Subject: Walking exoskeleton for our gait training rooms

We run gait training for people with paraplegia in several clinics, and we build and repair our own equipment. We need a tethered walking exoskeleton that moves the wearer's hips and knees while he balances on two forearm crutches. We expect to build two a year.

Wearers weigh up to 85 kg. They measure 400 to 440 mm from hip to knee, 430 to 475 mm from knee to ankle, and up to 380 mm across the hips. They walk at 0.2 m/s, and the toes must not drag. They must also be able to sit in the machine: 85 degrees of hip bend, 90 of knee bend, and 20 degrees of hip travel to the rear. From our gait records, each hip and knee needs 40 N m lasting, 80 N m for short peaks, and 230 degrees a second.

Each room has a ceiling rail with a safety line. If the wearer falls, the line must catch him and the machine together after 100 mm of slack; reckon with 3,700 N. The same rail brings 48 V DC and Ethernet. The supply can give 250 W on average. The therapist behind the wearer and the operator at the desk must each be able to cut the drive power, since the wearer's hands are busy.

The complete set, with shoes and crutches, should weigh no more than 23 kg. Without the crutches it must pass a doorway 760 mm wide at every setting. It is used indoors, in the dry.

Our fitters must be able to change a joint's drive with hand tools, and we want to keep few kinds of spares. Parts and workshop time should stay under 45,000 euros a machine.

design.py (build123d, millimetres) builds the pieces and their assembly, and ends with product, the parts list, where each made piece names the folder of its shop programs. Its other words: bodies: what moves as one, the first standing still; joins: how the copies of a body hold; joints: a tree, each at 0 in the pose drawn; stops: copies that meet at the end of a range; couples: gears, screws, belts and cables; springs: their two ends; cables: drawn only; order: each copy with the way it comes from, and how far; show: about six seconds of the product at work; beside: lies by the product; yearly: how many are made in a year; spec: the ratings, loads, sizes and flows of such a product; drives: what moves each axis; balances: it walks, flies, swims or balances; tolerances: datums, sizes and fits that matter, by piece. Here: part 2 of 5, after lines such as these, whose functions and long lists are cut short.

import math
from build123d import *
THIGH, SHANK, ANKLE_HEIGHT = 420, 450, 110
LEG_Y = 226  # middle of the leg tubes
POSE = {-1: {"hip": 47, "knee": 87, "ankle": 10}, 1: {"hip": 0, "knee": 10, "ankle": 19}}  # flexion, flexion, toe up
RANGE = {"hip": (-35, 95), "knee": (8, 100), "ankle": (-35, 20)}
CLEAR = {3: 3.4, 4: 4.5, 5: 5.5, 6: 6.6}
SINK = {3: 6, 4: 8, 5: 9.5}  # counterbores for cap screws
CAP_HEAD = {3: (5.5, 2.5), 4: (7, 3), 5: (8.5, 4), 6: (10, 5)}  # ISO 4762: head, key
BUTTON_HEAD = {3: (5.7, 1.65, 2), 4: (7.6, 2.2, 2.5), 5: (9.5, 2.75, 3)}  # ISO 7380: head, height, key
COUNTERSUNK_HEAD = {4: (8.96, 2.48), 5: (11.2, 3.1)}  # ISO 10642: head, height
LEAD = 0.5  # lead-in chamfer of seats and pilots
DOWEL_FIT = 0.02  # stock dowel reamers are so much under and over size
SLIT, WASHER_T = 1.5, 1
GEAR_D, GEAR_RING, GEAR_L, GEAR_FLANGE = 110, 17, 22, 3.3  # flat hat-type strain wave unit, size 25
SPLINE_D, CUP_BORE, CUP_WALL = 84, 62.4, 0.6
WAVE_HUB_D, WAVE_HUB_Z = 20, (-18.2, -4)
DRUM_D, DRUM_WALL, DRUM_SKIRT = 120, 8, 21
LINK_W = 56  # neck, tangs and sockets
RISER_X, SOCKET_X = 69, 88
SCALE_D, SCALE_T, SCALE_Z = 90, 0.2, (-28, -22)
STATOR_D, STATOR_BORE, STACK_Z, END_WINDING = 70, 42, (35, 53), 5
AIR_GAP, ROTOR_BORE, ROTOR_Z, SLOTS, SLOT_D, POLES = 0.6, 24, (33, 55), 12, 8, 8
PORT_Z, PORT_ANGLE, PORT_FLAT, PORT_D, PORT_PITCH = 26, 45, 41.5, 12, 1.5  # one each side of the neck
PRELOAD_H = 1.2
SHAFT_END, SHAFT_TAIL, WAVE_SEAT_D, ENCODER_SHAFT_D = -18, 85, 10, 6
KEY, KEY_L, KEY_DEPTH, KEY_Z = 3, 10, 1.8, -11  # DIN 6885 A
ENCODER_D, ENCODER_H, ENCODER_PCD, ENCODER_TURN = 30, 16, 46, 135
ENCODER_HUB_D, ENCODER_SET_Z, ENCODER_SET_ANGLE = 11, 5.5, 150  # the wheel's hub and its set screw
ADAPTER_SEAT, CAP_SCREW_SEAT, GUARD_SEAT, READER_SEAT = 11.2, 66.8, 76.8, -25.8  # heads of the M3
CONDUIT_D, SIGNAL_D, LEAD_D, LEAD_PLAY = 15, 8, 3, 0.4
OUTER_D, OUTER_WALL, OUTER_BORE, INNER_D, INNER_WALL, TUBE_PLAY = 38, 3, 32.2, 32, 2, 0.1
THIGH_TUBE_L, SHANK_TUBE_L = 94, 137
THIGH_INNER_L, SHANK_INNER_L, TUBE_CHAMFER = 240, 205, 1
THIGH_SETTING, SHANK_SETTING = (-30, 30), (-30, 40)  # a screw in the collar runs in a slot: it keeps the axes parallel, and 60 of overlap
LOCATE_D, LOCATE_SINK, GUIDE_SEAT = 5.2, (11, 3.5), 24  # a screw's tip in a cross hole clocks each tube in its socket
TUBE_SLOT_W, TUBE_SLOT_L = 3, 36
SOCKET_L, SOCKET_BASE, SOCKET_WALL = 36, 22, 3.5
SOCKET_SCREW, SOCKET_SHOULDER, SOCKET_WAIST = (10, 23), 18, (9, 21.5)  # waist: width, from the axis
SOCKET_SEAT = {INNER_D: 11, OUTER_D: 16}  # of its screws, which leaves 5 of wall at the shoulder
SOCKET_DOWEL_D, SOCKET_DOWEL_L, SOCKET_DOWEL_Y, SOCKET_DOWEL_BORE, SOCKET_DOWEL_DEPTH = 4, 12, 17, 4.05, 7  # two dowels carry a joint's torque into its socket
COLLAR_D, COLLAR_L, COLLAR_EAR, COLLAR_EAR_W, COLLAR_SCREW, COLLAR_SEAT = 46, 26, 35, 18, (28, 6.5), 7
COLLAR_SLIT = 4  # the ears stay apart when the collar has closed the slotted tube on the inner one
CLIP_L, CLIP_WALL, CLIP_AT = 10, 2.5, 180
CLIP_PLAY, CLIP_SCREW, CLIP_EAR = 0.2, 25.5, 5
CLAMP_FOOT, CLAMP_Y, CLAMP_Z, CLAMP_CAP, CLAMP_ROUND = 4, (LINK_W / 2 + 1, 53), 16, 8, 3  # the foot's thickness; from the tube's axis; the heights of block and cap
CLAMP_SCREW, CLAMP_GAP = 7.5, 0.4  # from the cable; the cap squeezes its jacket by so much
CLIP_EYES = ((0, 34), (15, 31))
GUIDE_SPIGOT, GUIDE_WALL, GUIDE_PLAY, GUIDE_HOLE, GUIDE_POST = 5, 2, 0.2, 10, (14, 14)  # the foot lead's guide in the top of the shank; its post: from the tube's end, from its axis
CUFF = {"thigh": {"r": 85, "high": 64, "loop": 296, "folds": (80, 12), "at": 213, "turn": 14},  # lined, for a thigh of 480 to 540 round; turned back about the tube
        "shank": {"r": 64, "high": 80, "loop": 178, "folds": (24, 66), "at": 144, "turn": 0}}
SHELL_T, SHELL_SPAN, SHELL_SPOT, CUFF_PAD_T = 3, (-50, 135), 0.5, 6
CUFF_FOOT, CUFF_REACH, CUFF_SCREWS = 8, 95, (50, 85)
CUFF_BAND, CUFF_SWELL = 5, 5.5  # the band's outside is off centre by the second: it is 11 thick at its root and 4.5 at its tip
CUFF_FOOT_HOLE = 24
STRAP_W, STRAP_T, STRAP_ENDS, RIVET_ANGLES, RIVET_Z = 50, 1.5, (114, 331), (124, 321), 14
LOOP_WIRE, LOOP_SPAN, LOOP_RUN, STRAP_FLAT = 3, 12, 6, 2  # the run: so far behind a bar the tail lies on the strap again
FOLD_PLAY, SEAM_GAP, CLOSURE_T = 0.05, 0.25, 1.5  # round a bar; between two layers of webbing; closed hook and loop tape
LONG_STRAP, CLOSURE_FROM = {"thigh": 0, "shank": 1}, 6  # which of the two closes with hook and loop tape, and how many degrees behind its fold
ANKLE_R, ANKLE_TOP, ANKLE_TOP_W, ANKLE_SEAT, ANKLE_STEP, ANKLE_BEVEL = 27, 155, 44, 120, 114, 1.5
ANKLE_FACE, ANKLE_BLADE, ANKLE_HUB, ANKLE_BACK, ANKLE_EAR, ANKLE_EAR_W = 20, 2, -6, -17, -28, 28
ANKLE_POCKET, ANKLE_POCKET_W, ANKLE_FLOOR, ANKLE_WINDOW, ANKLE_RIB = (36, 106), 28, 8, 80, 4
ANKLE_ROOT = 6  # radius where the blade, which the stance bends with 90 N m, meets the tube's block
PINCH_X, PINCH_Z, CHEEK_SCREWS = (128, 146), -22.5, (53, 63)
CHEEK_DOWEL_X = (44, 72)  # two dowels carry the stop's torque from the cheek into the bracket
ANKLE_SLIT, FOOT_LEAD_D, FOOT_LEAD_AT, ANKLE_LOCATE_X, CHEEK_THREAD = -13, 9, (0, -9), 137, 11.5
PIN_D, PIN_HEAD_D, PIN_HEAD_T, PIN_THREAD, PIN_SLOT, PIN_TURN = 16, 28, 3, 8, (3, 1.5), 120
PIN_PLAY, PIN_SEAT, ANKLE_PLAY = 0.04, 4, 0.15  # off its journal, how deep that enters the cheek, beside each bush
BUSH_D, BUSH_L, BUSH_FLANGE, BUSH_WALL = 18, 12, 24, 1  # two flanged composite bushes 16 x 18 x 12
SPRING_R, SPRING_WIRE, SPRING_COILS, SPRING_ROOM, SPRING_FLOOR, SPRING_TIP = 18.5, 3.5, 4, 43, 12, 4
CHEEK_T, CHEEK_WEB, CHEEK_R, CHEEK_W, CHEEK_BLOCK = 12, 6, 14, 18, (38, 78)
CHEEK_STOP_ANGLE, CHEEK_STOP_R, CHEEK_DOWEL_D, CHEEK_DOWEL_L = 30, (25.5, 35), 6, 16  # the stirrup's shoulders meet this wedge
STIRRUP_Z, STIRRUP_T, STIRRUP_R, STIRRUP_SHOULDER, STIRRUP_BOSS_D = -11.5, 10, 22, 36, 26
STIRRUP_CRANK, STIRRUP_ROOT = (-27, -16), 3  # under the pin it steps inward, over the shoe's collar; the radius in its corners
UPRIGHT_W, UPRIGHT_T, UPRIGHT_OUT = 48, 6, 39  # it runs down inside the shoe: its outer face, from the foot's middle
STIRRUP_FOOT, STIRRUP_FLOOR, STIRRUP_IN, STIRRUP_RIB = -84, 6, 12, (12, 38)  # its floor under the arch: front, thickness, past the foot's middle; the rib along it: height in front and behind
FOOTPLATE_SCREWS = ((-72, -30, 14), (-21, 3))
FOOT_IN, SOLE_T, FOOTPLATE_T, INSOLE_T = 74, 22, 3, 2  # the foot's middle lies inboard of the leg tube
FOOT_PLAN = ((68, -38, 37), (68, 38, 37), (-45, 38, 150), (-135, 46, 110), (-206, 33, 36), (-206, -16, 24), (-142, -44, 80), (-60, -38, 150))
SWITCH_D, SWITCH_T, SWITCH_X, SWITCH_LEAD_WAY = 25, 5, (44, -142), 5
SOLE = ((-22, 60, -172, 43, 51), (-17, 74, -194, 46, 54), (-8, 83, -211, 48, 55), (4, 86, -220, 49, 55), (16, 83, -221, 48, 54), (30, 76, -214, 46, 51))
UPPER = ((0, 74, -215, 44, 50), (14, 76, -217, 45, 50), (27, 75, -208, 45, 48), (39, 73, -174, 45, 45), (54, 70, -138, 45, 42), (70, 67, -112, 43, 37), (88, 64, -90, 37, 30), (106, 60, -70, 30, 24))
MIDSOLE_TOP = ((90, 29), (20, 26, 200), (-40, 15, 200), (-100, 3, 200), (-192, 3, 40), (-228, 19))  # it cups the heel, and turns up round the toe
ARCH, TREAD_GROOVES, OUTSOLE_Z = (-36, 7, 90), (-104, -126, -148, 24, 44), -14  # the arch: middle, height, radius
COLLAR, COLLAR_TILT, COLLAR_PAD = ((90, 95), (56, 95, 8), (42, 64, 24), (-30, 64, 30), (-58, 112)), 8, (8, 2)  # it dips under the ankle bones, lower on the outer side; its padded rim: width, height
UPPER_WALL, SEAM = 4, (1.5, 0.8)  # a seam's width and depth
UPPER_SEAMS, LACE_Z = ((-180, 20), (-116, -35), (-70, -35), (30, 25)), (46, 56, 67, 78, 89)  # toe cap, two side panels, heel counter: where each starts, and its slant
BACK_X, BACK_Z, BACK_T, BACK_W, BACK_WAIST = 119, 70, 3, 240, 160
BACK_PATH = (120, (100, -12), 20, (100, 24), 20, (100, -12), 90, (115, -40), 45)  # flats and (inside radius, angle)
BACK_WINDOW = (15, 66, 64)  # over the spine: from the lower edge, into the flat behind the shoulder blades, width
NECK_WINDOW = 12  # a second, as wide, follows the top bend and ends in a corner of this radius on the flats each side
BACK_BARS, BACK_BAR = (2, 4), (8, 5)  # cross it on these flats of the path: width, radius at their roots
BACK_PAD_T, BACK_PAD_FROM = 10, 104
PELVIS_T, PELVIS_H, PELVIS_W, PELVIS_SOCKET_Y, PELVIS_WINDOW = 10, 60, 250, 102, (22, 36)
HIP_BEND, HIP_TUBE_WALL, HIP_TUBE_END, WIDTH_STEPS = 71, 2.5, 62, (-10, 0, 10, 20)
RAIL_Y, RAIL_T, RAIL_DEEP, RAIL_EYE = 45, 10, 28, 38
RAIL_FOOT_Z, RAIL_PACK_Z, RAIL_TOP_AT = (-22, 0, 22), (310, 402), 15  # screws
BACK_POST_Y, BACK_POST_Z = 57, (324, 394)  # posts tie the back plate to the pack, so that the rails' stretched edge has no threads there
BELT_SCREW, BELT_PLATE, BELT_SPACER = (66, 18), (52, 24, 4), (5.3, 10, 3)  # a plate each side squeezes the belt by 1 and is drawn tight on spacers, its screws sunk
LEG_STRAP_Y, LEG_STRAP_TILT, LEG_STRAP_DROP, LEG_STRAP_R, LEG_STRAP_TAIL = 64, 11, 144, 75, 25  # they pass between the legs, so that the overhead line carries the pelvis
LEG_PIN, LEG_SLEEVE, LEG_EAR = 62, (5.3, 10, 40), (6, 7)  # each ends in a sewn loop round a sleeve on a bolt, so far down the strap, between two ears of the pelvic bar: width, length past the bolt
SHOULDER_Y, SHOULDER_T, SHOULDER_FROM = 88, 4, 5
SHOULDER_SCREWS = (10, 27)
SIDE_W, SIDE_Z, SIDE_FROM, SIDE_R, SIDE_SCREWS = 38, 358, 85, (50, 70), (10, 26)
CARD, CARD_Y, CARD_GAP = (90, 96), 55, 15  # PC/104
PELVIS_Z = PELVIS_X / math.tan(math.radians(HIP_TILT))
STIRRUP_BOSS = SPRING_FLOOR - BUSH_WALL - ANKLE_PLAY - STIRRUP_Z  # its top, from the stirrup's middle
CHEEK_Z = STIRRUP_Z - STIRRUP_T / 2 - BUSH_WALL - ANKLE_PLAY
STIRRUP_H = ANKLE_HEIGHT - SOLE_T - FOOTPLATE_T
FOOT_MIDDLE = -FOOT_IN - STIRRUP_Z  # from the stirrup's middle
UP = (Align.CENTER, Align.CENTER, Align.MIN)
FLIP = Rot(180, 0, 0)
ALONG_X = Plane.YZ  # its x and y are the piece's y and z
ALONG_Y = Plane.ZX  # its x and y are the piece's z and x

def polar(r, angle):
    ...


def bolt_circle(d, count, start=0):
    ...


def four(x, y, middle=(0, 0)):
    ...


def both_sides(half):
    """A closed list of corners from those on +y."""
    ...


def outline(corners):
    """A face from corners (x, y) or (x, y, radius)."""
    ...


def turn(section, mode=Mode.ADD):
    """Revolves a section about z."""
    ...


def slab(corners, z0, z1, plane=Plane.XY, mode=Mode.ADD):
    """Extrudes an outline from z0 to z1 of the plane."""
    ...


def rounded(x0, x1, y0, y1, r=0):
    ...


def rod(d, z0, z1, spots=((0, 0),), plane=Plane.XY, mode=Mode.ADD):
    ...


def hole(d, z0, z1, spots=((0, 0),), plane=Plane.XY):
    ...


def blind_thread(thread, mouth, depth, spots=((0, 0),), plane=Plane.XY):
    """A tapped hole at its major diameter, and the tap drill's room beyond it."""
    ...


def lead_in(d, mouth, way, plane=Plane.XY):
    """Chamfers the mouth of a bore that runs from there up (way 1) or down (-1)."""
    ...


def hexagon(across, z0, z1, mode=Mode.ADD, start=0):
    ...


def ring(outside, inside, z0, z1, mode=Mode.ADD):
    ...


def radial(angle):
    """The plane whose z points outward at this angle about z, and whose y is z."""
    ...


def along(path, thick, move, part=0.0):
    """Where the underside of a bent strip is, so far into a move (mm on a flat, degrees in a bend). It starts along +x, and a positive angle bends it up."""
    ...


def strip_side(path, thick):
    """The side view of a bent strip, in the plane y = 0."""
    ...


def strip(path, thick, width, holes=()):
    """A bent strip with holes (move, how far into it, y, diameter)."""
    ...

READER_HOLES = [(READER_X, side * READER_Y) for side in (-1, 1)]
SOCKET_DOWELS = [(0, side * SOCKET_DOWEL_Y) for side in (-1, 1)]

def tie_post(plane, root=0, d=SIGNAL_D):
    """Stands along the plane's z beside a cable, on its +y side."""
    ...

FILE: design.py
def make_wave_generator():
    r, (low, high), face = CUP_BORE / 2 - 0.1, WAVE_HUB_Z, 0.5 - GEAR_L
    with BuildPart() as wave:
        turn([(WAVE_SEAT_D / 2, low), (19, low), (19, face), (r, face, 0.3), (r, face + 6.3, 0.3), (WAVE_HUB_D / 2, face + 6.3), (WAVE_HUB_D / 2, high), (WAVE_SEAT_D / 2, high, 0.3)])
        for z0, z1 in ((face, face + 1.5), (face + 4.8, face + 6.3)):  # between the races of its thin ball bearing
            ring(2 * r - 3, 2 * r - 12, z0, z1, Mode.SUBTRACT)
        slab(rounded(0, WAVE_SEAT_D / 2 + 1.4, -KEY / 2, KEY / 2), low, high, mode=Mode.SUBTRACT)
    return wave.part


SLOT_SPOTS = bolt_circle((STATOR_D + STATOR_BORE) / 2, SLOTS)


def make_stator_stack():
    with BuildPart() as stack:
        ring(STATOR_D, STATOR_BORE, *STACK_Z)
        hole(SLOT_D, *STACK_Z, SLOT_SPOTS)
        with Locations((0, 0, sum(STACK_Z) / 2)), PolarLocations(STATOR_BORE / 2, SLOTS):
            Box(10, 2, STACK_Z[1] - STACK_Z[0], mode=Mode.SUBTRACT)
    return stack.part


def make_stator_windings():
    outer, inner = STATOR_D / 2 - 2, STATOR_BORE / 2 + 2.5
    with BuildPart() as windings:
        for z, way in zip(STACK_Z, (-1, 1)):
            turn([(inner, z), (outer, z), (outer, z + way * END_WINDING, 1.5), (inner, z + way * END_WINDING, 1.5)])
            with Locations((0, 0, z + way * END_WINDING)), PolarLocations((outer + inner) / 2, SLOTS):
                Box(outer - inner + 2, 1, 1.5 * END_WINDING, mode=Mode.SUBTRACT)
        rod(SLOT_D - 0.2, *STACK_Z, SLOT_SPOTS)
    return windings.part


def make_hall_board():
    z = STACK_Z[0] - END_WINDING
    with BuildPart() as board:
        ring(STATOR_D - 8, STATOR_BORE + 0.8, z - 1.2, z)
        with Locations((0, 0, z)), PolarLocations(STATOR_BORE / 2 + 1, 3, -30, 90):
            Box(1, 2.8, END_WINDING - 0.2, align=UP)  # the sensors reach the magnets' ends
    return board.part


def make_motor_rotor():
    with BuildPart() as rotor:
        ring(STATOR_BORE - 2 * AIR_GAP, ROTOR_BORE, *ROTOR_Z)
        with Locations((0, 0, sum(ROTOR_Z) / 2)), PolarLocations(STATOR_BORE / 2 - AIR_GAP, POLES):
            Box(6, 1, ROTOR_Z[1] - ROTOR_Z[0], mode=Mode.SUBTRACT)  # between the magnets
    return rotor.part


def raceway(r, wide):
    """The inner ring's groove, in which the balls hold the outer ring."""
    return [(r, 0.3 * wide), (r - 0.1 * wide, wide / 2), (r, 0.7 * wide)]


def make_bearing_inner(size):
    bore, _, wide, shoulder = size
    with BuildPart() as inner:
        turn([(bore / 2, 0, 0.3), (shoulder / 2, 0), *raceway(shoulder / 2, wide), (shoulder / 2, wide), (bore / 2, wide, 0.3)])
    return inner.part


def make_bearing_outer(size):
    _, outside, wide, shoulder = size
    a, b = shoulder / 2 + 0.03, outside / 2 - 2.3
    with BuildPart() as outer:  # with its balls and seals
        turn([(a, 0.3), (b, 0.3), (b, 0), (outside / 2, 0, 0.3), (outside / 2, wide, 0.3), (b, wide), (b, wide - 0.3), (a, wide - 0.3), *reversed(raceway(a, wide))])
    return outer.part


def make_wave_washer(outside=21.6, inside=17.8, thick=0.3):
    wave = (PRELOAD_H - thick) / 2
    rims = [Edge.make_spline([(*polar(d / 2, a), wave + wave * math.cos(math.radians(3 * a))) for a in range(0, 360, 10)], periodic=True) for d in (inside, outside)]
    with BuildPart() as washer:
        extrude(Face.make_surface_from_curves(*rims), amount=thick, dir=(0, 0, 1))
    return washer.part


def make_key():
    with BuildPart() as key:
        slab(rounded(-KEY_L / 2, KEY_L / 2, -KEY / 2, KEY / 2, KEY / 2), 0, KEY)
    return key.part


def make_encoder_case():
    r = ENCODER_D / 2
    with BuildPart() as case:
        slab([(-r, -r, r), (r + 11, -r, 3), (r + 11, r, 3), (-r, r, r)], 0, ENCODER_H)
        fillet(case.edges().group_by(Axis.Z)[-1], 2)
        slab(rounded(-4.5, 4.5, -ENCODER_PCD / 2 - 4.5, ENCODER_PCD / 2 + 4.5, 4.5), 0, 5)
        hole(ENCODER_D - 4, 2, ENCODER_H - 2)
        hole(14, 0, 2)
        hole(CLEAR[3], 0, ENCODER_D, [(0, ENCODER_SET_Z)], radial(ENCODER_SET_ANGLE))  # for the set screw's key
        hole(CLEAR[3], 0, 5, bolt_circle(ENCODER_PCD, 2, 90))
        slab(rounded(r + 11, r + 15, -7, 7), 9, 14)  # keyed five-pin plug
    return case.part


def make_encoder_wheel():
    with BuildPart() as wheel:
        ring(ENCODER_HUB_D, ENCODER_SHAFT_D, 3, 12)
        ring(ENCODER_D - 7, ENCODER_HUB_D, 8, 8.5)
        hole(3, 0, ENCODER_D, [(0, ENCODER_SET_Z)], radial(ENCODER_SET_ANGLE))
    return wheel.part


def make_read_head():
    with BuildPart() as head:
        slab(rounded(SCALE_D / 2 + 0.8, RISER_X - 1, -16, 16, 1.5), -DRUM_SKIRT - 8, -DRUM_SKIRT)
        hole(CLEAR[3], -DRUM_SKIRT - 8, -DRUM_SKIRT, READER_HOLES)
        hole(SINK[3], -DRUM_SKIRT - 8, READER_SEAT, READER_HOLES)
    return head.part


def make_scale_tape():
    with BuildPart() as tape:
        ring(SCALE_D, SCALE_D - 2 * SCALE_T + 0.04, *SCALE_Z)
    return tape.part


def make_power_socket():
    with BuildPart() as socket:
        rod(PORT_D, -6, 13)
        hexagon(15, 0, 3)
        hole(2, 5, 13, bolt_circle(5, 4, 45))
        slab(rounded(3.5, 5, -0.6, 0.6), 5, 13, mode=Mode.SUBTRACT)  # keyway
    return socket.part


PLUG_L = 46


def make_power_plug():
    with BuildPart() as plug:
        turn([(PORT_D / 2, 5), (9, 5, 0.8), (9, 18, 0.8), (7.5, 18), (7.5, 20), (9.5, 20, 0.8), (9.5, PLUG_L, 1), (0, PLUG_L), (0, 13), (PORT_D / 2, 13)])
    return plug.part


def make_gland(thread, across, long, bore):
    with BuildPart() as gland:
        turn([(0, -8), (thread / 2, -8), (thread / 2, 5.5), (0.55 * across, 5.5), (0.55 * across, long - 5), (thread / 2, long), (0, long)])
        hexagon(across, 0, 3.5)
        hole(bore, -8, long)
    return gland.part


def make_o_ring(seal):
    with BuildPart() as o_ring:
        Torus((seal[0] + seal[1]) / 2, seal[1] / 2)
    return o_ring.part


# ================================================================ fasteners
def make_cap_screw(thread, long):
    head, key = CAP_HEAD[thread]
    with BuildPart() as screw:
        turn([(0, -long), (thread / 2, -long, 0.12 * thread), (thread / 2, 0), (head / 2, 0), (head / 2, thread, 0.1 * thread), (0, thread)])
        hexagon(key, 0.45 * thread, thread, Mode.SUBTRACT)
    return screw.part


def make_button_screw(thread, long):
    head, high, key = BUTTON_HEAD[thread]
    with BuildPart() as screw:
        turn([(0, -long), (thread / 2, -long, 0.12 * thread), (thread / 2, 0), (head / 2, 0), (head / 2, 0.15 * high), (0.44 * head, 0.5 * high), (0.25 * head, high), (0, high)])
        hexagon(key, 0.35 * high, high, Mode.SUBTRACT)
    return screw.part


def make_countersunk_screw(thread, long):
    head, high = COUNTERSUNK_HEAD[thread]
    with BuildPart() as screw:
        turn([(0, -long), (thread / 2, -long, 0.1 * thread), (thread / 2, -high), (head / 2, 0), (0, 0)])
        hexagon(BUTTON_HEAD[thread][2], -0.7 * high, 0, Mode.SUBTRACT)
    return screw.part


def make_set_screw(thread, long):
    with BuildPart() as screw:
        turn([(0, -long), (thread / 2, -long, 0.12 * thread), (thread / 2, 0), (0, 0)])
        hexagon(thread / 2, -0.4 * long, 0, Mode.SUBTRACT)
    return screw.part


def make_dowel(d, long):
    with BuildPart() as pin:
        turn([(0, 0), (d / 2, 0, 0.1 * d), (d / 2, long, 0.1 * d), (0, long)])
    return pin.part


def make_washer(bore, outside, thick):
    with BuildPart() as washer:
        ring(outside, bore, 0, thick)
    return washer.part


def make_nut(thread, across, thick):
    with BuildPart() as nut:
        hexagon(across, 0, thick)
        hole(thread, 0, thick)
    return nut.part


def make_lock_nut(thread, across):
    """ISO 10511, with its nylon ring."""
    with BuildPart() as nut:
        hexagon(across, 0, 0.8 * thread)
        turn([(0, 0.8 * thread), (0.47 * across, 0.8 * thread), (0.47 * across, thread + 1, 0.5), (0, thread + 1)])
        hole(thread, 0, thread + 1)
    return nut.part


RIVET_GRIP = SHELL_T - SHELL_SPOT + STRAP_T


def make_rivet(d=4, head=3.5, high=2.4):
    dome = [(head, 0), (0.85 * head, 0.55 * high), (0.45 * head, 0.9 * high), (0, high)]
    with BuildPart() as rivet:
        turn([(d / 2, 0), *dome, *[(r, -RIVET_GRIP - z) for r, z in reversed(dome)], (d / 2, -RIVET_GRIP)])
    return rivet.part


def make_standoff(stud=6):
    with BuildPart() as standoff:
        hexagon(5.5, 0, CARD_GAP, start=30)
        rod(3, -stud, 0)
        hole(3, CARD_GAP - stud, CARD_GAP)
    return standoff.part


# ================================================================ links
def tube_socket(tube_d):
    """A block round a tube along x. Four screws hold it down, and the two on +y draw its slit shut."""
    bore, top, seat, (x, y) = tube_d + TUBE_PLAY, tube_d / 2 + SOCKET_WALL, SOCKET_SEAT[tube_d], SOCKET_SCREW
    half = [(LINK_W / 2, -SOCKET_BASE), (LINK_W / 2, seat), (SOCKET_SHOULDER, seat), (SOCKET_SHOULDER, top, top - seat - 2)]
    slab([*half, *[(-u, *rest) for u, *rest in reversed(half)]], -SOCKET_L / 2, SOCKET_L / 2, ALONG_X)
    hole(bore, -SOCKET_L / 2, SOCKET_L / 2, plane=ALONG_X)
    for way in (-1, 1):
        lead_in(bore, way * SOCKET_L / 2, -way, ALONG_X)
    hole(CLEAR[5], -SOCKET_BASE, top, four(x, y))
    hole(CLEAR[5], -SOCKET_BASE, 0)  # for the screw that locates its tube
    hole(SOCKET_DOWEL_BORE, -SOCKET_BASE, SOCKET_DOWEL_DEPTH - SOCKET_BASE, SOCKET_DOWELS)
    hole(SOCKET_DOWEL_D - 0.2, -SOCKET_BASE, SOCKET_DOWEL_DEPTH + 0.7 - SOCKET_BASE, SOCKET_DOWELS)  # the drill's room beyond the reamer
    r, floor = SOCKET_WAIST[0] / 2, SOCKET_WAIST[1]
    for side in (-1, 1):
        slab([(-r, side * LINK_W), (-r, side * floor, r), (r, side * floor, r), (r, side * LINK_W)], -SOCKET_BASE, top, mode=Mode.SUBTRACT)
    slab(rounded(-SOCKET_L, SOCKET_L, 0, LINK_W), -SLIT / 2, SLIT / 2, mode=Mode.SUBTRACT)


def make_wide_tube_socket():
    with BuildPart() as socket:
        tube_socket(OUTER_D)
    return socket.part


def make_narrow_tube_socket():
    with BuildPart() as socket:
        tube_socket(INNER_D)
        hole(CLEAR[5], 0, INNER_D)  # for the screw that locks a hip tube
    return socket.part


CLAMP_MIDDLE = sum(CLAMP_Y) / 2
CLAMP_HOLES, CLAMP_FOOT_HOLES = [(0, CLAMP_MIDDLE + way * CLAMP_SCREW) for way in (-1, 1)], four(*SOCKET_SCREW)[1::2]
CLAMP_GROOVE = SIGNAL_D / 2 - CLAMP_GAP / 2  # its depth in block and cap


def make_cable_clamp_block():
    half = SOCKET_L / 2
    with BuildPart() as block:
        slab(rounded(-half, half, *CLAMP_Y, CLAMP_ROUND), 0, CLAMP_Z)
        slab(rounded(-half, half, SOCKET_SHOULDER + 0.5, CLAMP_Y[1], CLAMP_ROUND), 0, CLAMP_FOOT)
        hole(SIGNAL_D, -half, half, [(CLAMP_MIDDLE, CLAMP_Z + CLAMP_GAP / 2)], ALONG_X)
        hole(CLEAR[5], 0, CLAMP_FOOT, CLAMP_FOOT_HOLES)
        hole(3, 0, CLAMP_Z, CLAMP_HOLES)
    return block.part


def make_cable_clamp_cap():
    half = SOCKET_L / 3
    with BuildPart() as cap:
        slab(rounded(-half, half, *CLAMP_Y, CLAMP_ROUND), 0, CLAMP_CAP)
        hole(SIGNAL_D, -half, half, [(CLAMP_MIDDLE, -CLAMP_GAP / 2)], ALONG_X)
        hole(CLEAR[3], 0, CLAMP_CAP, CLAMP_HOLES)
    return cap.part


LOCATE_HOLE = [(SOCKET_L / 2, 0)]  # across a tube's end


def outer_tube_holes(long):
    return [*LOCATE_HOLE, (long - COLLAR_L / 2, 0)]


def outer_tube(long):
    ring(OUTER_D, OUTER_BORE, 0, long)
    lead_in(OUTER_BORE, long, -1)
    r = TUBE_SLOT_W / 2
    slab([(-r, long + 1), (-r, long - TUBE_SLOT_L, r), (r, long - TUBE_SLOT_L, r), (r, long + 1)], 0, OUTER_D, ALONG_X, Mode.SUBTRACT)
    hole(LOCATE_D, -OUTER_D, OUTER_D, outer_tube_holes(long), ALONG_Y)


def make_thigh_outer_tube():
    with BuildPart() as tube:
        outer_tube(THIGH_TUBE_L)
    return tube.part


def make_shank_outer_tube():
    with BuildPart() as tube:
        outer_tube(SHANK_TUBE_L)
    return tube.part


THIGH_GUIDE = [THIGH - 2 * SOCKET_X - THIGH_TUBE_L + COLLAR_L / 2 + more for more in THIGH_SETTING]  # where the collar's screw ends its travel
SHANK_GUIDE = [SHANK - ANKLE_SEAT - SOCKET_X - SHANK_TUBE_L + COLLAR_L / 2 + more for more in SHANK_SETTING]
ANKLE_LOCATE_HOLE = [(0, ANKLE_LOCATE_X - ANKLE_SEAT)]


def inner_tube(long, guide):
    inner, outer, r = INNER_D / 2 - INNER_WALL, INNER_D / 2, LOCATE_D / 2
    turn([(inner, 0), (outer, 0), (outer, long, TUBE_CHAMFER), (inner, long)])
    slab(rounded(guide[0] - r, guide[1] + r, -r, r, r), 0, INNER_D, ALONG_Y, Mode.SUBTRACT)


def make_thigh_inner_tube():
    with BuildPart() as tube:
        inner_tube(THIGH_INNER_L, THIGH_GUIDE)
        hole(LOCATE_D, -INNER_D, INNER_D, LOCATE_HOLE, ALONG_Y)
    return tube.part


def make_shank_inner_tube():
    with BuildPart() as tube:
        inner_tube(SHANK_INNER_L, SHANK_GUIDE)
        hole(LOCATE_D, -INNER_D, INNER_D, ANKLE_LOCATE_HOLE, ALONG_X)
    return tube.part


COLLAR_HOLES = [(side * COLLAR_SCREW[1], COLLAR_SCREW[0]) for side in (-1, 1)]


def make_tube_collar():
    half, ear = COLLAR_L / 2, COLLAR_EAR_W / 2
    with BuildPart() as collar:
        with BuildSketch(Plane.XY.offset(-half)) as sketch:
            Circle(COLLAR_D / 2)
            add(outline(rounded(0, COLLAR_EAR, -ear, ear, 1)))
            fillet(sketch.vertices().filter_by(lambda v: abs(math.hypot(v.X, v.Y) - COLLAR_D / 2) < 0.01 and v.X > 0), 4.5)
            add(outline([(0, 0), polar(COLLAR_D / 2 - 1, 50), (5, GUIDE_SEAT), (-5, GUIDE_SEAT), polar(COLLAR_D / 2 - 1, 130)]))
        extrude(amount=COLLAR_L)
        hole(5, 0, GUIDE_SEAT, plane=ALONG_Y)
        hole(OUTER_D + TUBE_PLAY, -half, half)
        for way in (-1, 1):
            lead_in(OUTER_D + TUBE_PLAY, way * half, -way)
        hole(5, -ear, 0, COLLAR_HOLES, ALONG_Y)
        hole(CLEAR[5], 0, ear, COLLAR_HOLES, ALONG_Y)
        hole(SINK[5], COLLAR_SEAT, COLLAR_D, COLLAR_HOLES, ALONG_Y)
        slab(rounded(0, COLLAR_D, -COLLAR_SLIT / 2, COLLAR_SLIT / 2), -half, half, mode=Mode.SUBTRACT)
    return collar.part


CLIP_POST = Plane((*CLIP_EYES[1], CLIP_L / 2), (0, -1, 0), (0, 0, 1))


def make_cable_clip():
    """Is clamped on a narrow tube along z, and carries the conduit and the signal cable on its +y side."""
    with BuildPart() as clip:
        rod(INNER_D + 2 * CLIP_WALL, -CLIP_L / 2, CLIP_L / 2)
        slab(rounded(0, CLIP_SCREW + 4.5, -CLIP_EAR, CLIP_EAR, 1), -CLIP_L / 2, CLIP_L / 2)
        slab([(-4, 0), (10, 0), (CLIP_EYES[1][0], CLIP_EYES[1][1]), (-4, CLIP_EYES[0][1])], -CLIP_L / 2, CLIP_L / 2)
        for eye_at, d in zip(CLIP_EYES, (CONDUIT_D, SIGNAL_D)):
            rod(d + 1 + 2 * CLIP_WALL, -CLIP_L / 2, CLIP_L / 2, [eye_at])
        tie_post(CLIP_POST, -CLIP_L)
        for eye_at, d in zip(CLIP_EYES, (CONDUIT_D, SIGNAL_D)):
            hole(d + (1 if d == CONDUIT_D else CLIP_PLAY), -CLIP_L / 2, CLIP_L / 2, [eye_at])
            slab(rounded(eye_at[0] - 0.35 * d, eye_at[0] + 0.35 * d, eye_at[1], eye_at[1] + d), -CLIP_L, CLIP_L, mode=Mode.SUBTRACT)  # the cable is pressed in here
        hole(INNER_D + CLIP_PLAY, -CLIP_L, CLIP_L)
        hole(CLEAR[3], -CLIP_EAR, CLIP_EAR, [(0, CLIP_SCREW)], ALONG_Y)
        slab(rounded(0, INNER_D, -SLIT / 2, SLIT / 2), -CLIP_L, CLIP_L, mode=Mode.SUBTRACT)
    return clip.part


GUIDE_TIE = Plane((-GUIDE_POST[0], 0, GUIDE_POST[1] + 3), (0, -1, 0), (0, 0, 1))
ANCHOR_TIE = Plane((GUIDE_WALL, *FOOT_LEAD_AT), (0, 1, 0), (1, 0, 0))


def make_lead_guide():
    """Plugs the top of a shank's tube, which runs along x, and holds the foot lead beside the knee's drum."""
    (out, high), w = GUIDE_POST, GUIDE_WALL
    with BuildPart() as guide:
        rod(OUTER_D, -w, 0, plane=ALONG_X)
        rod(OUTER_BORE - GUIDE_PLAY, 0, GUIDE_SPIGOT, plane=ALONG_X)
        hole(OUTER_BORE - GUIDE_PLAY - 2 * w, 0, GUIDE_SPIGOT, plane=ALONG_X)
        hole(GUIDE_HOLE, -w, 0, plane=ALONG_X)  # the lead's plug passes
        slab([(LEAD_D / 2 - out, -2), (-w, -6), (-w, 6), (LEAD_D / 2 - out, 2)], high - 1, high + 3)
        tie_post(GUIDE_TIE, 0, LEAD_D)
    return guide.part


def make_lead_anchor():
    """Lies on the floor of the ankle bracket's bore, which runs along x, inside the tube."""
    r = (LEAD_D + LEAD_PLAY) / 2
    with BuildPart() as anchor:
        rod(INNER_D - 2 * INNER_WALL - 1, 0, GUIDE_WALL, plane=ALONG_X)
        slab(rounded(-r, r, -INNER_D, FOOT_LEAD_AT[1] + LEAD_D / 2), 0, GUIDE_WALL, ALONG_X, Mode.SUBTRACT)
        tie_post(ANCHOR_TIE, 0, LEAD_D)
    return anchor.part


# ================================================================ cuffs
CUFF_HOLES = [(angle, side * SOCKET_SCREW[0]) for angle in CUFF_SCREWS for side in (-1, 1)]
RIVET_HOLES = [(angle, side * RIVET_Z) for angle in RIVET_ANGLES for side in (-1, 1)]


def band_outside(r, angle):
    """How far from the cuff's axis the band's outside lies."""
    x, y = polar(CUFF_SWELL, angle)
    return x + math.sqrt((r + CUFF_BAND) ** 2 - y ** 2)


def cuff_arm(r):
    foot, half = r + CUFF_FOOT, LINK_W / 2
    blend = math.degrees(math.atan2(half, foot - CUFF_SWELL) + math.acos((r + CUFF_BAND) / math.hypot(half, foot - CUFF_SWELL)))  # a tangent runs from the foot to the band
    x, y = polar(r + CUFF_BAND, blend)
    with BuildSketch(Plane.XY.offset(-SOCKET_L / 2)) as sketch:
        with Locations((CUFF_SWELL, 0)):
            Circle(r + CUFF_BAND)
        add(outline([(0, 0), (foot, 0), (foot, 2 * r), polar(2 * r, CUFF_REACH)]), mode=Mode.INTERSECT)
        add(outline([(r / 2, -half), (foot, -half), (foot, half), (x + CUFF_SWELL, y), (r / 2, half)]))
        Circle(r, mode=Mode.SUBTRACT)
    extrude(sketch.sketch, SOCKET_L)
    hole(5, r / 2, foot, four(*reversed(SOCKET_SCREW)), ALONG_X)
    hole(CUFF_FOOT_HOLE, r / 2, foot, plane=ALONG_X)
    for angle, z in CUFF_HOLES:
        hole(4, r - 1, band_outside(r, angle) + 1, [(0, z)], radial(angle))


def make_thigh_cuff_arm():
    with BuildPart() as arm:
        cuff_arm(CUFF["thigh"]["r"])
    return arm.part


def make_shank_cuff_arm():
    with BuildPart() as arm:
        cuff_arm(CUFF["shank"]["r"])
    return arm.part


def cuff_shell(r, high):
    with BuildPart() as shell:
        section = outline([(r - SHELL_T, -high / 2), (r, -high / 2), (r, high / 2), (r - SHELL_T, high / 2)])
        revolve(Rot(0, 0, SHELL_SPAN[0]) * (Plane.XZ * section), Axis.Z, SHELL_SPAN[1] - SHELL_SPAN[0])
        fillet(shell.edges().filter_by(lambda e: abs(e.length - SHELL_T) < 0.01), 14)
        for angle, z in CUFF_HOLES + RIVET_HOLES:
            hole(4.4, r / 2, r + 1, [(0, z)], radial(angle))
            hole(9, r / 2, r - SHELL_T + SHELL_SPOT, [(0, z)], radial(angle))
    return shell.part


def make_thigh_cuff_shell():
    return cuff_shell(CUFF["thigh"]["r"], CUFF["thigh"]["high"])


def make_shank_cuff_shell():
    return cuff_shell(CUFF["shank"]["r"], CUFF["shank"]["high"])


def cuff_pad_strip(limb):
    """Path, thickness and width of a cuff's foam lining."""
    return (CUFF_PAD_T, (CUFF[limb]["r"] - SHELL_T - CUFF_PAD_T, SHELL_SPAN[0] - SHELL_SPAN[1] + 12)), CUFF_PAD_T, CUFF[limb]["high"] - 6


def eye(bar, run, gap=SEAM_GAP):
    """The moves that take webbing round a bar and lay its tail back on it, so far behind the bar."""
    inside = bar / 2 + FOLD_PLAY
    drop = 2 * inside - gap
    angle = 2 * math.degrees(math.atan2(drop, run))
    return (inside, 180 + angle), ((run ** 2 + drop ** 2) / (2 * drop) - inside - STRAP_T, -angle)


def loop_angle(r):
    """Half the angle between the two straps' ends, and the radius of the loop's middle."""
    bar = math.hypot(r + STRAP_T + LOOP_WIRE / 2 + FOLD_PLAY, LOOP_RUN)
    return math.degrees(math.asin(LOOP_SPAN / 2 / bar) + math.asin(LOOP_RUN / bar)), math.sqrt(bar ** 2 - LOOP_SPAN ** 2 / 4)


def cuff_strap_strip(limb, end):
    """A strap runs from one end of the shell (0 inboard, 1 outboard) through the loop, and is folded back on itself."""
    r, gap = CUFF[limb]["r"], CLOSURE_T if end == LONG_STRAP[limb] else SEAM_GAP
    wrap = abs(CUFF[limb]["loop"] - STRAP_ENDS[end]) - loop_angle(r)[0]
    path = (STRAP_FLAT, (r, -wrap), LOOP_RUN, *eye(LOOP_WIRE, LOOP_RUN, gap), (r + STRAP_T + gap, CUFF[limb]["folds"][end]))
    return path, STRAP_T, STRAP_W, [(1, abs(RIVET_ANGLES[end] - STRAP_ENDS[end]), side * RIVET_Z, 4.2) for side in (-1, 1)]


def soft_strip(*sizes):
    with BuildPart() as band:
        strip(*sizes)
    return band.part


def make_thigh_cuff_pad():
    return soft_strip(*cuff_pad_strip("thigh"))


def make_shank_cuff_pad():
    return soft_strip(*cuff_pad_strip("shank"))


def make_thigh_strap():
    return soft_strip(*cuff_strap_strip("thigh", 0))

def make_thigh_strap_tab():
    return soft_strip(*cuff_strap_strip("thigh", 1))


def make_calf_strap_tab():
    return soft_strip(*cuff_strap_strip("shank", 0))


def make_calf_strap():
    return soft_strip(*cuff_strap_strip("shank", 1))


def make_closure(limb):
    r, end = CUFF[limb]["r"], LONG_STRAP[limb]
    way, back = 2 * end - 1, CUFF[limb]["folds"][end]
    start = CUFF[limb]["loop"] + way * (loop_angle(r)[0] + CLOSURE_FROM)
    with BuildPart() as tape:
        section = outline(rounded(r + STRAP_T, r + STRAP_T + CLOSURE_T, -STRAP_W / 2, STRAP_W / 2))
        revolve(Rot(0, 0, min(start, start + way * (back - CLOSURE_FROM))) * (Plane.XZ * section), Axis.Z, back - CLOSURE_FROM)
    return tape.part


def make_strap_loop():
    half = STRAP_W / 2 + 4
    with BuildPart() as loop:
        wire = outline(rounded(-LOOP_SPAN / 2, LOOP_SPAN / 2, -half, half, 3)).outer_wire()
        with BuildSketch(Plane(wire @ 0, z_dir=wire % 0)):
            Circle(LOOP_WIRE / 2)
        sweep(path=wire)
    return loop.part


# ================================================================ ankles and feet
PINCH_HOLES = [(PINCH_Z, x) for x in PINCH_X]
CHEEK_HOLES = [(x, 0) for x in CHEEK_SCREWS]
CHEEK_DOWEL = [(x, 0) for x in CHEEK_DOWEL_X]


def make_ankle_bracket():
    top, half = ANKLE_TOP_W / 2, ANKLE_POCKET_W / 2
    with BuildPart() as bracket:
        slab(both_sides([(-ANKLE_R, ANKLE_R, ANKLE_R), (ANKLE_POCKET[1], ANKLE_R, 30), (ANKLE_SEAT + 4, top, 12), (ANKLE_TOP, top, 2)]), ANKLE_EAR, ANKLE_FACE)
        chamfer(bracket.edges().group_by(Axis.Z)[-1], ANKLE_BEVEL)
        slab(rounded(-ANKLE_TOP, ANKLE_STEP, -LINK_W, LINK_W), ANKLE_EAR, ANKLE_HUB, mode=Mode.SUBTRACT)
        slab([(ANKLE_HUB, ANKLE_R + 1), (ANKLE_BLADE, ANKLE_R + 1, ANKLE_ROOT), (ANKLE_BLADE, ANKLE_STEP, ANKLE_ROOT), (ANKLE_HUB, ANKLE_STEP)], -LINK_W, LINK_W, ALONG_Y, Mode.SUBTRACT)
        for side in (-1, 1):
            slab(rounded(ANKLE_STEP, ANKLE_TOP, side * ANKLE_EAR_W / 2, side * LINK_W), ANKLE_EAR, ANKLE_BACK, mode=Mode.SUBTRACT)
        slab(rounded(ANKLE_POCKET[0], ANKLE_WINDOW - ANKLE_RIB, -half, half, 7), ANKLE_FLOOR, ANKLE_FACE, mode=Mode.SUBTRACT)
        slab(rounded(ANKLE_WINDOW, ANKLE_POCKET[1], -half, half, 7), ANKLE_BLADE, ANKLE_FACE, mode=Mode.SUBTRACT)
        hole(CLEAR[5], ANKLE_BLADE, ANKLE_FLOOR, CHEEK_HOLES)
        hole(CHEEK_DOWEL_D + DOWEL_FIT, ANKLE_BLADE, ANKLE_FLOOR, CHEEK_DOWEL)
        hole(PIN_D, ANKLE_HUB, ANKLE_FACE)  # H7
        hole(PIN_HEAD_D + 1, ANKLE_FACE - PIN_HEAD_T, ANKLE_FACE)
        hole(SPRING_ROOM, ANKLE_HUB, SPRING_FLOOR)
        lead_in(SPRING_ROOM, ANKLE_HUB, 1)
        hole(SPRING_WIRE + 0.2, SPRING_FLOOR, SPRING_FLOOR + SPRING_TIP, [(-SPRING_R, 0)])
        hole(INNER_D + TUBE_PLAY, ANKLE_SEAT, ANKLE_TOP, plane=ALONG_X)
        lead_in(INNER_D + TUBE_PLAY, ANKLE_TOP, -1, ALONG_X)
        hole(FOOT_LEAD_D, ANKLE_STEP, ANKLE_SEAT, [FOOT_LEAD_AT], ALONG_X)
        hole(5, 0, top, [(0, ANKLE_LOCATE_X)], ALONG_Y)
        hole(5, -ANKLE_EAR_W / 2, 0, PINCH_HOLES, ALONG_Y)
        hole(CLEAR[5], 0, ANKLE_EAR_W / 2, PINCH_HOLES, ALONG_Y)
        slab(rounded(ANKLE_STEP, ANKLE_TOP, -SLIT / 2, SLIT / 2), ANKLE_EAR, ANKLE_SLIT, mode=Mode.SUBTRACT)
    return bracket.part


def make_ankle_cheek():
    """Carries the pin's inner end, and the wedge that stops the foot both ways."""
    back, half, (start, end) = CHEEK_Z - CHEEK_T, CHEEK_W / 2, CHEEK_BLOCK
    near, far = (polar(r, CHEEK_STOP_ANGLE) for r in CHEEK_STOP_R)
    flank = [far, (start + 6, half, 8), (end, half, 5)]
    with BuildPart() as cheek:
        slab(both_sides([(-CHEEK_R, CHEEK_R, CHEEK_R), (near[0], CHEEK_R, 8), *flank]), CHEEK_Z - CHEEK_WEB, CHEEK_Z)
        slab(both_sides([(-CHEEK_R, CHEEK_R, CHEEK_R), (CHEEK_R, CHEEK_R, CHEEK_R)]), back, CHEEK_Z)
        slab(both_sides([near, *flank]), CHEEK_Z, ANKLE_BLADE)
        slab(rounded(0, start, -ANKLE_R, ANKLE_R), STIRRUP_Z + STIRRUP_T / 2, ANKLE_BLADE, mode=Mode.SUBTRACT)
        hole(2 * CHEEK_STOP_R[0], CHEEK_Z, ANKLE_BLADE)
        hole(PIN_D, CHEEK_Z - PIN_SEAT, CHEEK_Z)  # H7
        lead_in(PIN_D, CHEEK_Z, -1)
        hole(PIN_THREAD, back, CHEEK_Z)
        hole(CHEEK_DOWEL_D - DOWEL_FIT, CHEEK_Z - CHEEK_WEB, ANKLE_BLADE, CHEEK_DOWEL)
        blind_thread(5, ANKLE_BLADE, -CHEEK_THREAD, CHEEK_HOLES)
    return cheek.part


PIN_UNDER, PIN_SHOULDER, PIN_TIP = ANKLE_FACE - PIN_HEAD_T + 0.2, CHEEK_Z - PIN_SEAT, CHEEK_Z - CHEEK_T - 0.5
PIN_SECTION = [(0, PIN_TIP), (PIN_THREAD / 2, PIN_TIP, 0.9), (PIN_THREAD / 2, PIN_SHOULDER), (PIN_D / 2 - PIN_PLAY / 2, PIN_SHOULDER, LEAD), (PIN_D / 2 - PIN_PLAY / 2, PIN_UNDER),
               (PIN_HEAD_D / 2, PIN_UNDER), (PIN_HEAD_D / 2, PIN_UNDER + PIN_HEAD_T + 1, 1), (0, PIN_UNDER + PIN_HEAD_T + 1)]
PIN_RELIEF = (6.2, 2)  # diameter, width


def make_ankle_pin():
    top, (wide, deep) = PIN_SECTION[-1][1], PIN_SLOT
    with BuildPart() as pin:
        turn(PIN_SECTION)
        ring(PIN_D, PIN_RELIEF[0], PIN_SHOULDER - PIN_RELIEF[1], PIN_SHOULDER, Mode.SUBTRACT)
        slab(rounded(-PIN_HEAD_D, PIN_HEAD_D, -wide / 2, wide / 2), top - deep, top, mode=Mode.SUBTRACT)
    return pin.part


FOOTPLATE_HOLES = [(x, y) for x in FOOTPLATE_SCREWS[0] for y in FOOTPLATE_SCREWS[1]]
UPRIGHT_Z = (FOOT_MIDDLE + UPRIGHT_OUT - UPRIGHT_T, FOOT_MIDDLE + UPRIGHT_OUT)


def make_left_stirrup():
    """x points back and y up from the ankle, and the boss outward. Its two shoulders end the foot's range."""
    (down, up), low, half, edge, r = RANGE["ankle"], -STIRRUP_H, STIRRUP_T / 2, UPRIGHT_W / 2, STIRRUP_ROOT
    (under, over), (inner, outer), floor, tip = STIRRUP_CRANK, UPRIGHT_Z, STIRRUP_FLOOR - STIRRUP_H, FOOT_MIDDLE - STIRRUP_IN
    shoulders = [(*polar(STIRRUP_SHOULDER, 90 - CHEEK_STOP_ANGLE + down), 1), (0, 0), (*polar(STIRRUP_SHOULDER, 90 + CHEEK_STOP_ANGLE + up), 1)]
    with BuildPart() as stirrup:
        with BuildSketch(Plane.XY.offset(tip)) as side_view:
            add(outline([*shoulders, (-edge - 4, 8, 12), (-edge, -8, 30), (-edge, low + STIRRUP_RIB[1], 20), (STIRRUP_FOOT, low + STIRRUP_RIB[0], 3), (STIRRUP_FOOT, low), (edge, low),
                         (edge, -10, 20), (edge + 7, 2, 12)]))
            Circle(STIRRUP_R)
            fillet(side_view.vertices().filter_by(lambda v: abs(math.hypot(v.X, v.Y) - STIRRUP_R) < 0.01 and v.Y > 1), 3.2)
        extrude(amount=half - tip)
        front_view = [(STIRRUP_SHOULDER, half), (under, half), (under, outer, r), (low, outer), (low, tip), (floor, tip), (floor, inner, r), (over, inner), (over, -half, r), (STIRRUP_SHOULDER, -half)]
        slab(front_view, STIRRUP_FOOT, STIRRUP_SHOULDER, ALONG_X, Mode.INTERSECT)
        rod(STIRRUP_BOSS_D, half, STIRRUP_BOSS)
        hole(BUSH_D, -half, STIRRUP_BOSS)  # H7
        lead_in(BUSH_D, STIRRUP_BOSS, -1)
        lead_in(BUSH_D, -half, 1)
        hole(SPRING_WIRE + 0.2, 1 - half, half, [(0, -SPRING_R)])
        hole(4, low, floor, [(FOOT_MIDDLE - y, x) for x, y in FOOTPLATE_HOLES], ALONG_Y)
    return stirrup.part


def make_right_stirrup():
    with BuildPart() as stirrup:
        add(mirror(make_left_stirrup(), Plane.XY, mode=Mode.PRIVATE))
    return stirrup.part


def make_ankle_bush():
    bore, wall = PIN_D / 2, BUSH_WALL
    with BuildPart() as bush:
        turn([(bore, wall - BUSH_L), (BUSH_D / 2, wall - BUSH_L, 0.3), (BUSH_D / 2, 0), (BUSH_FLANGE / 2, 0), (BUSH_FLANGE / 2, wall), (bore, wall, 0.6)])
    return bush.part


def spring_tips(side):
    """Where the spring's ends sit, in the bracket and in the stirrup."""
    return (-SPRING_R, 0, SPRING_FLOOR + SPRING_TIP - 0.5), (*polar(SPRING_R, 180 + side * POSE[side]["ankle"]), STIRRUP_Z - 2)


def make_toe_lift_spring(side):
    """Is wound up as the stirrup goes on, and lifts the toe over the whole range."""
    pitch, low, wires = SPRING_WIRE + 0.1, ANKLE_HUB - 0.3, SPRING_COILS + 1
    inner, outer = SPRING_R - SPRING_WIRE / 2, SPRING_R + SPRING_WIRE / 2
    crests = [low + pitch * (k + f) for k in range(wires) for f in (0, 0.3, 0.7)] + [low + pitch * wires]
    with BuildPart() as spring:
        turn([(outer - 0.9 * (k % 3 == 0), z) for k, z in enumerate(crests)] + [(inner + 0.9 * (k % 3 == 0), z) for k, z in enumerate(reversed(crests))])
        for (x, y, z), root in zip(spring_tips(side), (crests[-2], crests[1])):
            rod(SPRING_WIRE - 0.2, root, z, [(x, y)])
    return spring.part


def countersink(thread, face, way, spots):
    """For screws that enter this face from above (1) or from below (-1)."""
    head, high = COUNTERSUNK_HEAD[thread]
    with Locations(*[Pos(x, y, face - way * high) * (Location() if way > 0 else FLIP) for x, y in spots]):
        Cone(head / 2 - high, head / 2, high, align=UP, mode=Mode.SUBTRACT)


def make_footplate(side):
    """A stock orthotic plate of carbon laminate, which flexes ahead of the stirrup."""
    spots = [(x, -side * y) for x, y in FOOTPLATE_HOLES]
    with BuildPart() as plate:
        slab([(x, -side * y, r) for x, y, r in FOOT_PLAN], 0, FOOTPLATE_T)
        hole(CLEAR[4], 0, FOOTPLATE_T, spots)
        countersink(4, 0, -1, spots)
    return plate.part


def make_insole_filler():
    """Levels the footplate with the stirrup's floor, and leaves ways for the switches and their leads. The foot squeezes it by 1 before it works a switch."""
    (heel, toe), way, front, back = SWITCH_X, SWITCH_LEAD_WAY, STIRRUP_FOOT - 0.5, UPRIGHT_W / 2 + SWITCH_LEAD_WAY
    with BuildPart() as filler:
        slab(FOOT_PLAN, 0, STIRRUP_FLOOR)
        slab([(front, -FOOT_IN), (front, -way / 2, 1), (toe, -way / 2), (toe, way / 2), (front - 20, way / 2, 10), (front - 2, STIRRUP_IN + way, 10), (back + 8, STIRRUP_IN + way, 5),
              (heel, 0), (back + 3, -UPRIGHT_OUT + UPRIGHT_T, 10), (back + 3, -FOOT_IN)], 0, STIRRUP_FLOOR, mode=Mode.SUBTRACT)
        hole(SWITCH_D + 2, 0, STIRRUP_FLOOR, [(x, 0) for x in SWITCH_X])
    return filler.part


def make_insole():
    with BuildPart() as insole:
        slab(FOOT_PLAN, 0, INSOLE_T)
        slab(rounded(STIRRUP_FOOT - 3, UPRIGHT_W / 2 + SWITCH_LEAD_WAY + 6, -FOOT_IN, UPRIGHT_T + STIRRUP_ROOT - UPRIGHT_OUT + 1, 3), 0, INSOLE_T, mode=Mode.SUBTRACT)
    return insole.part


def shoe_level(side, z, heel, toe, back, ball):
    long = heel - toe
    stations = ((0.18 * back, 0.57 * back), (0.58 * back, 0.91 * back), (1.2 * back, back), (0.6 * back + 0.35 * long, (2 * back + ball) / 3), (0.7 * long, ball), (0.88 * long, 0.8 * ball), (0.97 * long, 0.44 * ball))
    sweep_in = lambda run: -side * 7 * (run / (UPPER[0][1] - UPPER[0][2])) ** 3  # the toe turns inward
    half = lambda way: [(heel - run, way * w + sweep_in(run), z) for run, w in stations]
    points, steps = [(heel, 0, z), *half(1), (toe, sweep_in(long), z), *reversed(half(-1))], (0, 0.8, 1.5, 2.3, 3.7, 5.1, 6.3, 7.2)
    return Face(Wire([Edge.make_spline(points, periodic=True, parameters=[*steps, 8, *[16 - step for step in reversed(steps)]])]))


def shoe_loft(side, levels, more=0, mode=Mode.ADD):
    loft([shoe_level(side, z, heel + more, toe - more, back + more, ball + more) for z, heel, toe, back, ball in levels], mode=mode)


def make_shoe_sole(side):
    (arch_x, arch, arch_r), top = ARCH, SOLE[-1][0] + 1
    with BuildPart() as groove:
        slab(rounded(MIDSOLE_TOP[-1][0], MIDSOLE_TOP[0][0], -FOOT_IN, FOOT_IN), OUTSOLE_Z, OUTSOLE_Z + SEAM[0])
        shoe_loft(side, SOLE, -SEAM[1], Mode.SUBTRACT)
    with BuildPart() as sole:
        shoe_loft(side, SOLE)
        add(groove.part, mode=Mode.SUBTRACT)
        slab([*MIDSOLE_TOP, (MIDSOLE_TOP[-1][0], top), (MIDSOLE_TOP[0][0], top)], -FOOT_IN, FOOT_IN, Plane.XZ, Mode.SUBTRACT)
        shoe_loft(side, UPPER, mode=Mode.SUBTRACT)
        hole(2 * arch_r, -FOOT_IN, FOOT_IN, [(arch_x, arch - arch_r - SOLE_T)], Plane.XZ)
        hole(5, -FOOT_IN, FOOT_IN, [(x, -SOLE_T) for x in TREAD_GROOVES], Plane.XZ)
    return sole.part


def make_shoe_upper(side):
    w, (wide, proud), top = UPPER_WALL, COLLAR_PAD, UPPER[-1][0]
    lining = [(z - 0.7 * w * (1 < k < len(UPPER) - 1), *sizes) for k, (z, *sizes) in enumerate(UPPER)]
    opening, across = outline([*COLLAR, (COLLAR[-1][0], 2 * top), (COLLAR[0][0], 2 * top)]), Vector(0, *polar(1, -side * COLLAR_TILT))
    with BuildPart() as seams:
        for x, slant in UPPER_SEAMS:
            with Locations(Pos(x, 0, 0) * Rot(0, -slant, 0)):
                Box(SEAM[0], 2 * FOOT_IN, 2 * FOOT_IN)
        shoe_loft(side, UPPER, -SEAM[1], Mode.SUBTRACT)
    with BuildPart() as collar:
        extrude(Plane.XZ * offset(opening, wide, mode=Mode.PRIVATE), FOOT_IN, dir=across, both=True)
        shoe_loft(side, UPPER, proud, Mode.INTERSECT)
    with BuildPart() as upper:
        shoe_loft(side, UPPER)
        add(seams.part, mode=Mode.SUBTRACT)
        add(collar.part)
        for z in LACE_Z:
            low, high = next(pair for pair in zip(UPPER, UPPER[1:]) if pair[1][0] >= z)
            rod(4.5, -15, 15, [(low[2] + (high[2] - low[2]) * (z - low[0]) / (high[0] - low[0]) + 3, z)], Plane.XZ)
        shoe_loft(side, lining, -w, Mode.SUBTRACT)
        extrude(Plane.XZ * opening, FOOT_IN, dir=across, both=True, mode=Mode.SUBTRACT)
    return upper.part


def make_foot_switch():
    with BuildPart() as switch:
        rod(SWITCH_D, 0, SWITCH_T - 0.6)
        rod(SWITCH_D / 2, SWITCH_T - 0.6, SWITCH_T)
    return switch.part


# ================================================================ trunk
BACK = Location(Plane((BACK_X, 0, BACK_Z), (0, 0, 1), (1, 0, 0)))  # the back plate in the trunk
CHEST_FLAT, TOP_FLAT = 6, 8  # moves of BACK_PATH
CHEST_FLAT_X = along(BACK_PATH, BACK_T, CHEST_FLAT).position.X
RAIL_FOOT_HOLES = [(side * RAIL_Y, PELVIS_Z + z) for side in (-1, 1) for z in RAIL_FOOT_Z]  # y, z
BACK_POST_HOLES = [(side * BACK_POST_Y, z) for side in (-1, 1) for z in BACK_POST_Z]
RAIL_PACK_HOLES = [(side * RAIL_Y, z) for side in (-1, 1) for z in RAIL_PACK_Z]
BELT_HOLES = [(side * BELT_SCREW[0], PELVIS_Z + way * BELT_SCREW[1]) for side in (-1, 1) for way in (-1, 1)]
RAIL_TOP_SCREWS = [(TOP_FLAT, RAIL_TOP_AT, side * RAIL_Y) for side in (-1, 1)]
POST_SCREWS = [(CHEST_FLAT, z - BACK_Z - CHEST_FLAT_X, y) for y, z in BACK_POST_HOLES]
STRAP_SCREWS = ([(TOP_FLAT, SHOULDER_FROM + x, side * SHOULDER_Y) for side in (-1, 1) for x in SHOULDER_SCREWS]
                + [(CHEST_FLAT, SIDE_Z - BACK_Z - CHEST_FLAT_X, side * (SIDE_FROM + y)) for side in (-1, 1) for y in SIDE_SCREWS])
BACK_HOLES = [(0, z - BACK_Z, y, CLEAR[5]) for y, z in RAIL_FOOT_HOLES + BELT_HOLES] + [(*place, CLEAR[5]) for place in RAIL_TOP_SCREWS] + [(*place, CLEAR[4]) for place in STRAP_SCREWS + POST_SCREWS]
WAIST_SLOPE, BACK_CORNER = 24, 15


def waist(top):
    """What is cut from the back plate's side on +y, up to where the flat behind the shoulder blades begins, at x = top."""
    inner, outer = BACK_WAIST / 2, BACK_W / 2
    return [(-1, outer + 1), (-1, inner - BACK_CORNER - 1), (0, inner - BACK_CORNER - 1), (0, inner, BACK_CORNER), (top + 8, inner, 8), (top + 8 + WAIST_SLOPE, outer), (top + 8 + WAIST_SLOPE, outer + 1)]


def spine_window(top):
    start, into, wide = BACK_WINDOW
    return rounded(start, top + into, -wide / 2, wide / 2, 12)


def window_bar():
    (wide, root), edge = BACK_BAR, BACK_WINDOW[2] / 2
    end = wide / 2 + root + 0.5
    return both_sides([(-wide / 2, edge, root), (-end, edge), (-end, edge + 1), (end, edge + 1), (end, edge), (wide / 2, edge, root)])


def back_strip(path, thick, holes):
    """The outline that the back plate and its pad share."""
    strip(path, thick, BACK_W, holes)
    end = along(path, thick, TOP_FLAT, path[TOP_FLAT])
    corners = [(end * Pos(0, side * BACK_W / 2, thick / 2)).position for side in (-1, 1)]
    fillet([edges().sort_by_distance(corner)[0] for corner in corners], BACK_CORNER)
    for side in (-1, 1):
        slab([(x, side * y, *r) for x, y, *r in waist(along(path, thick, CHEST_FLAT).position.X)], -30, 20, mode=Mode.SUBTRACT)


def make_back_plate():
    with BuildPart() as plate:
        back_strip(BACK_PATH, BACK_T, BACK_HOLES)
        slab(spine_window(CHEST_FLAT_X), -30, 10, mode=Mode.SUBTRACT)
        half, (radius, angle), r = BACK_WINDOW[2] / 2, BACK_PATH[TOP_FLAT - 1], NECK_WINDOW
        bend = along(BACK_PATH, BACK_T, TOP_FLAT - 1) * Pos(0, -half, -1) * strip_side(((radius - 1, angle),), BACK_T + 2)
        extrude(bend, 2 * half, dir=(0, 1, 0), mode=Mode.SUBTRACT)
        for move, way in ((TOP_FLAT - 1, -1), (TOP_FLAT, 1)):
            slab(both_sides([(0, half), (way * r, half, r)]), -1, BACK_T + 1, Plane(along(BACK_PATH, BACK_T, move)), Mode.SUBTRACT)
        for move in BACK_BARS:
            slab(window_bar(), 0, BACK_T, Plane(along(BACK_PATH, BACK_T, move, BACK_PATH[move] / 2)))
    return plate.part


BACK_PAD_PATH = (BACK_PATH[0] - BACK_PAD_FROM, *[(step[0] + (BACK_T if step[1] > 0 else -BACK_PAD_T), step[1]) if isinstance(step, tuple) else step for step in BACK_PATH[1:]])
BACK_PAD_HOLES = [(*place, 12) for place in RAIL_TOP_SCREWS] + [(*place, 9) for place in STRAP_SCREWS + POST_SCREWS]  # each screw's head lies deep in one


def make_back_pad():
    with BuildPart() as pad:
        back_strip(BACK_PAD_PATH, BACK_PAD_T, BACK_PAD_HOLES)
    return pad.part


PELVIS_THREADS = ([(y, z - PELVIS_Z) for y, z in BELT_HOLES]
                  + [spot for side in (-1, 1) for spot in [(side * PELVIS_SOCKET_Y, 0), *four(*SOCKET_SCREW, (side * PELVIS_SOCKET_Y, 0))]])
PELVIS_HOLES = [(y, z - PELVIS_Z) for y, z in RAIL_FOOT_HOLES]


def strap_pin(side):
    """On the pelvic bar: the middle of a leg strap's bolt, with z along it and outward, and x down the strap."""
    down, inward = polar(-1, LEG_STRAP_TILT)
    return Plane((side * (LEG_STRAP_Y + LEG_PIN * inward), LEG_PIN * down, PELVIS_T / 2), (side * inward, down, 0), (-side * down, inward, 0))


def make_pelvic_bar():
    (wide, past), gap, low = LEG_EAR, LEG_SLEEVE[2] / 2, -PELVIS_H / 2
    with BuildPart() as bar:
        with BuildSketch() as sketch:
            add(outline(rounded(-PELVIS_W / 2, PELVIS_W / 2, low, -low, 5)))
            for side in (-1, 1):
                for way in (-1, 1):
                    ear = [(-LEG_PIN, gap), (past, gap, 2), (past, gap + wide, 2), (-LEG_PIN, gap + wide)]
                    add(outline([(*tuple(strap_pin(side).from_local_coords((x, 0, way * z)))[:2], *r) for x, z, *r in ear]))
            fillet(sketch.vertices().filter_by(lambda v: abs(v.Y - low) < 0.01 and abs(v.X) < PELVIS_SOCKET_Y), 5)
            add(outline(rounded(-PELVIS_WINDOW[0] / 2, PELVIS_WINDOW[0] / 2, -PELVIS_WINDOW[1] / 2, PELVIS_WINDOW[1] / 2, 8)), mode=Mode.SUBTRACT)
        extrude(amount=PELVIS_T)
        hole(5, 0, PELVIS_T, PELVIS_THREADS)
        hole(CLEAR[5], 0, PELVIS_T, PELVIS_HOLES)
        for side in (-1, 1):
            hole(CLEAR[5], -gap - wide, gap + wide, plane=strap_pin(side))
    return bar.part


HIP_TUBE_HOLES = [LEG_Y - HIP_BEND - PELVIS_SOCKET_Y + step for step in WIDTH_STEPS]  # from the bend
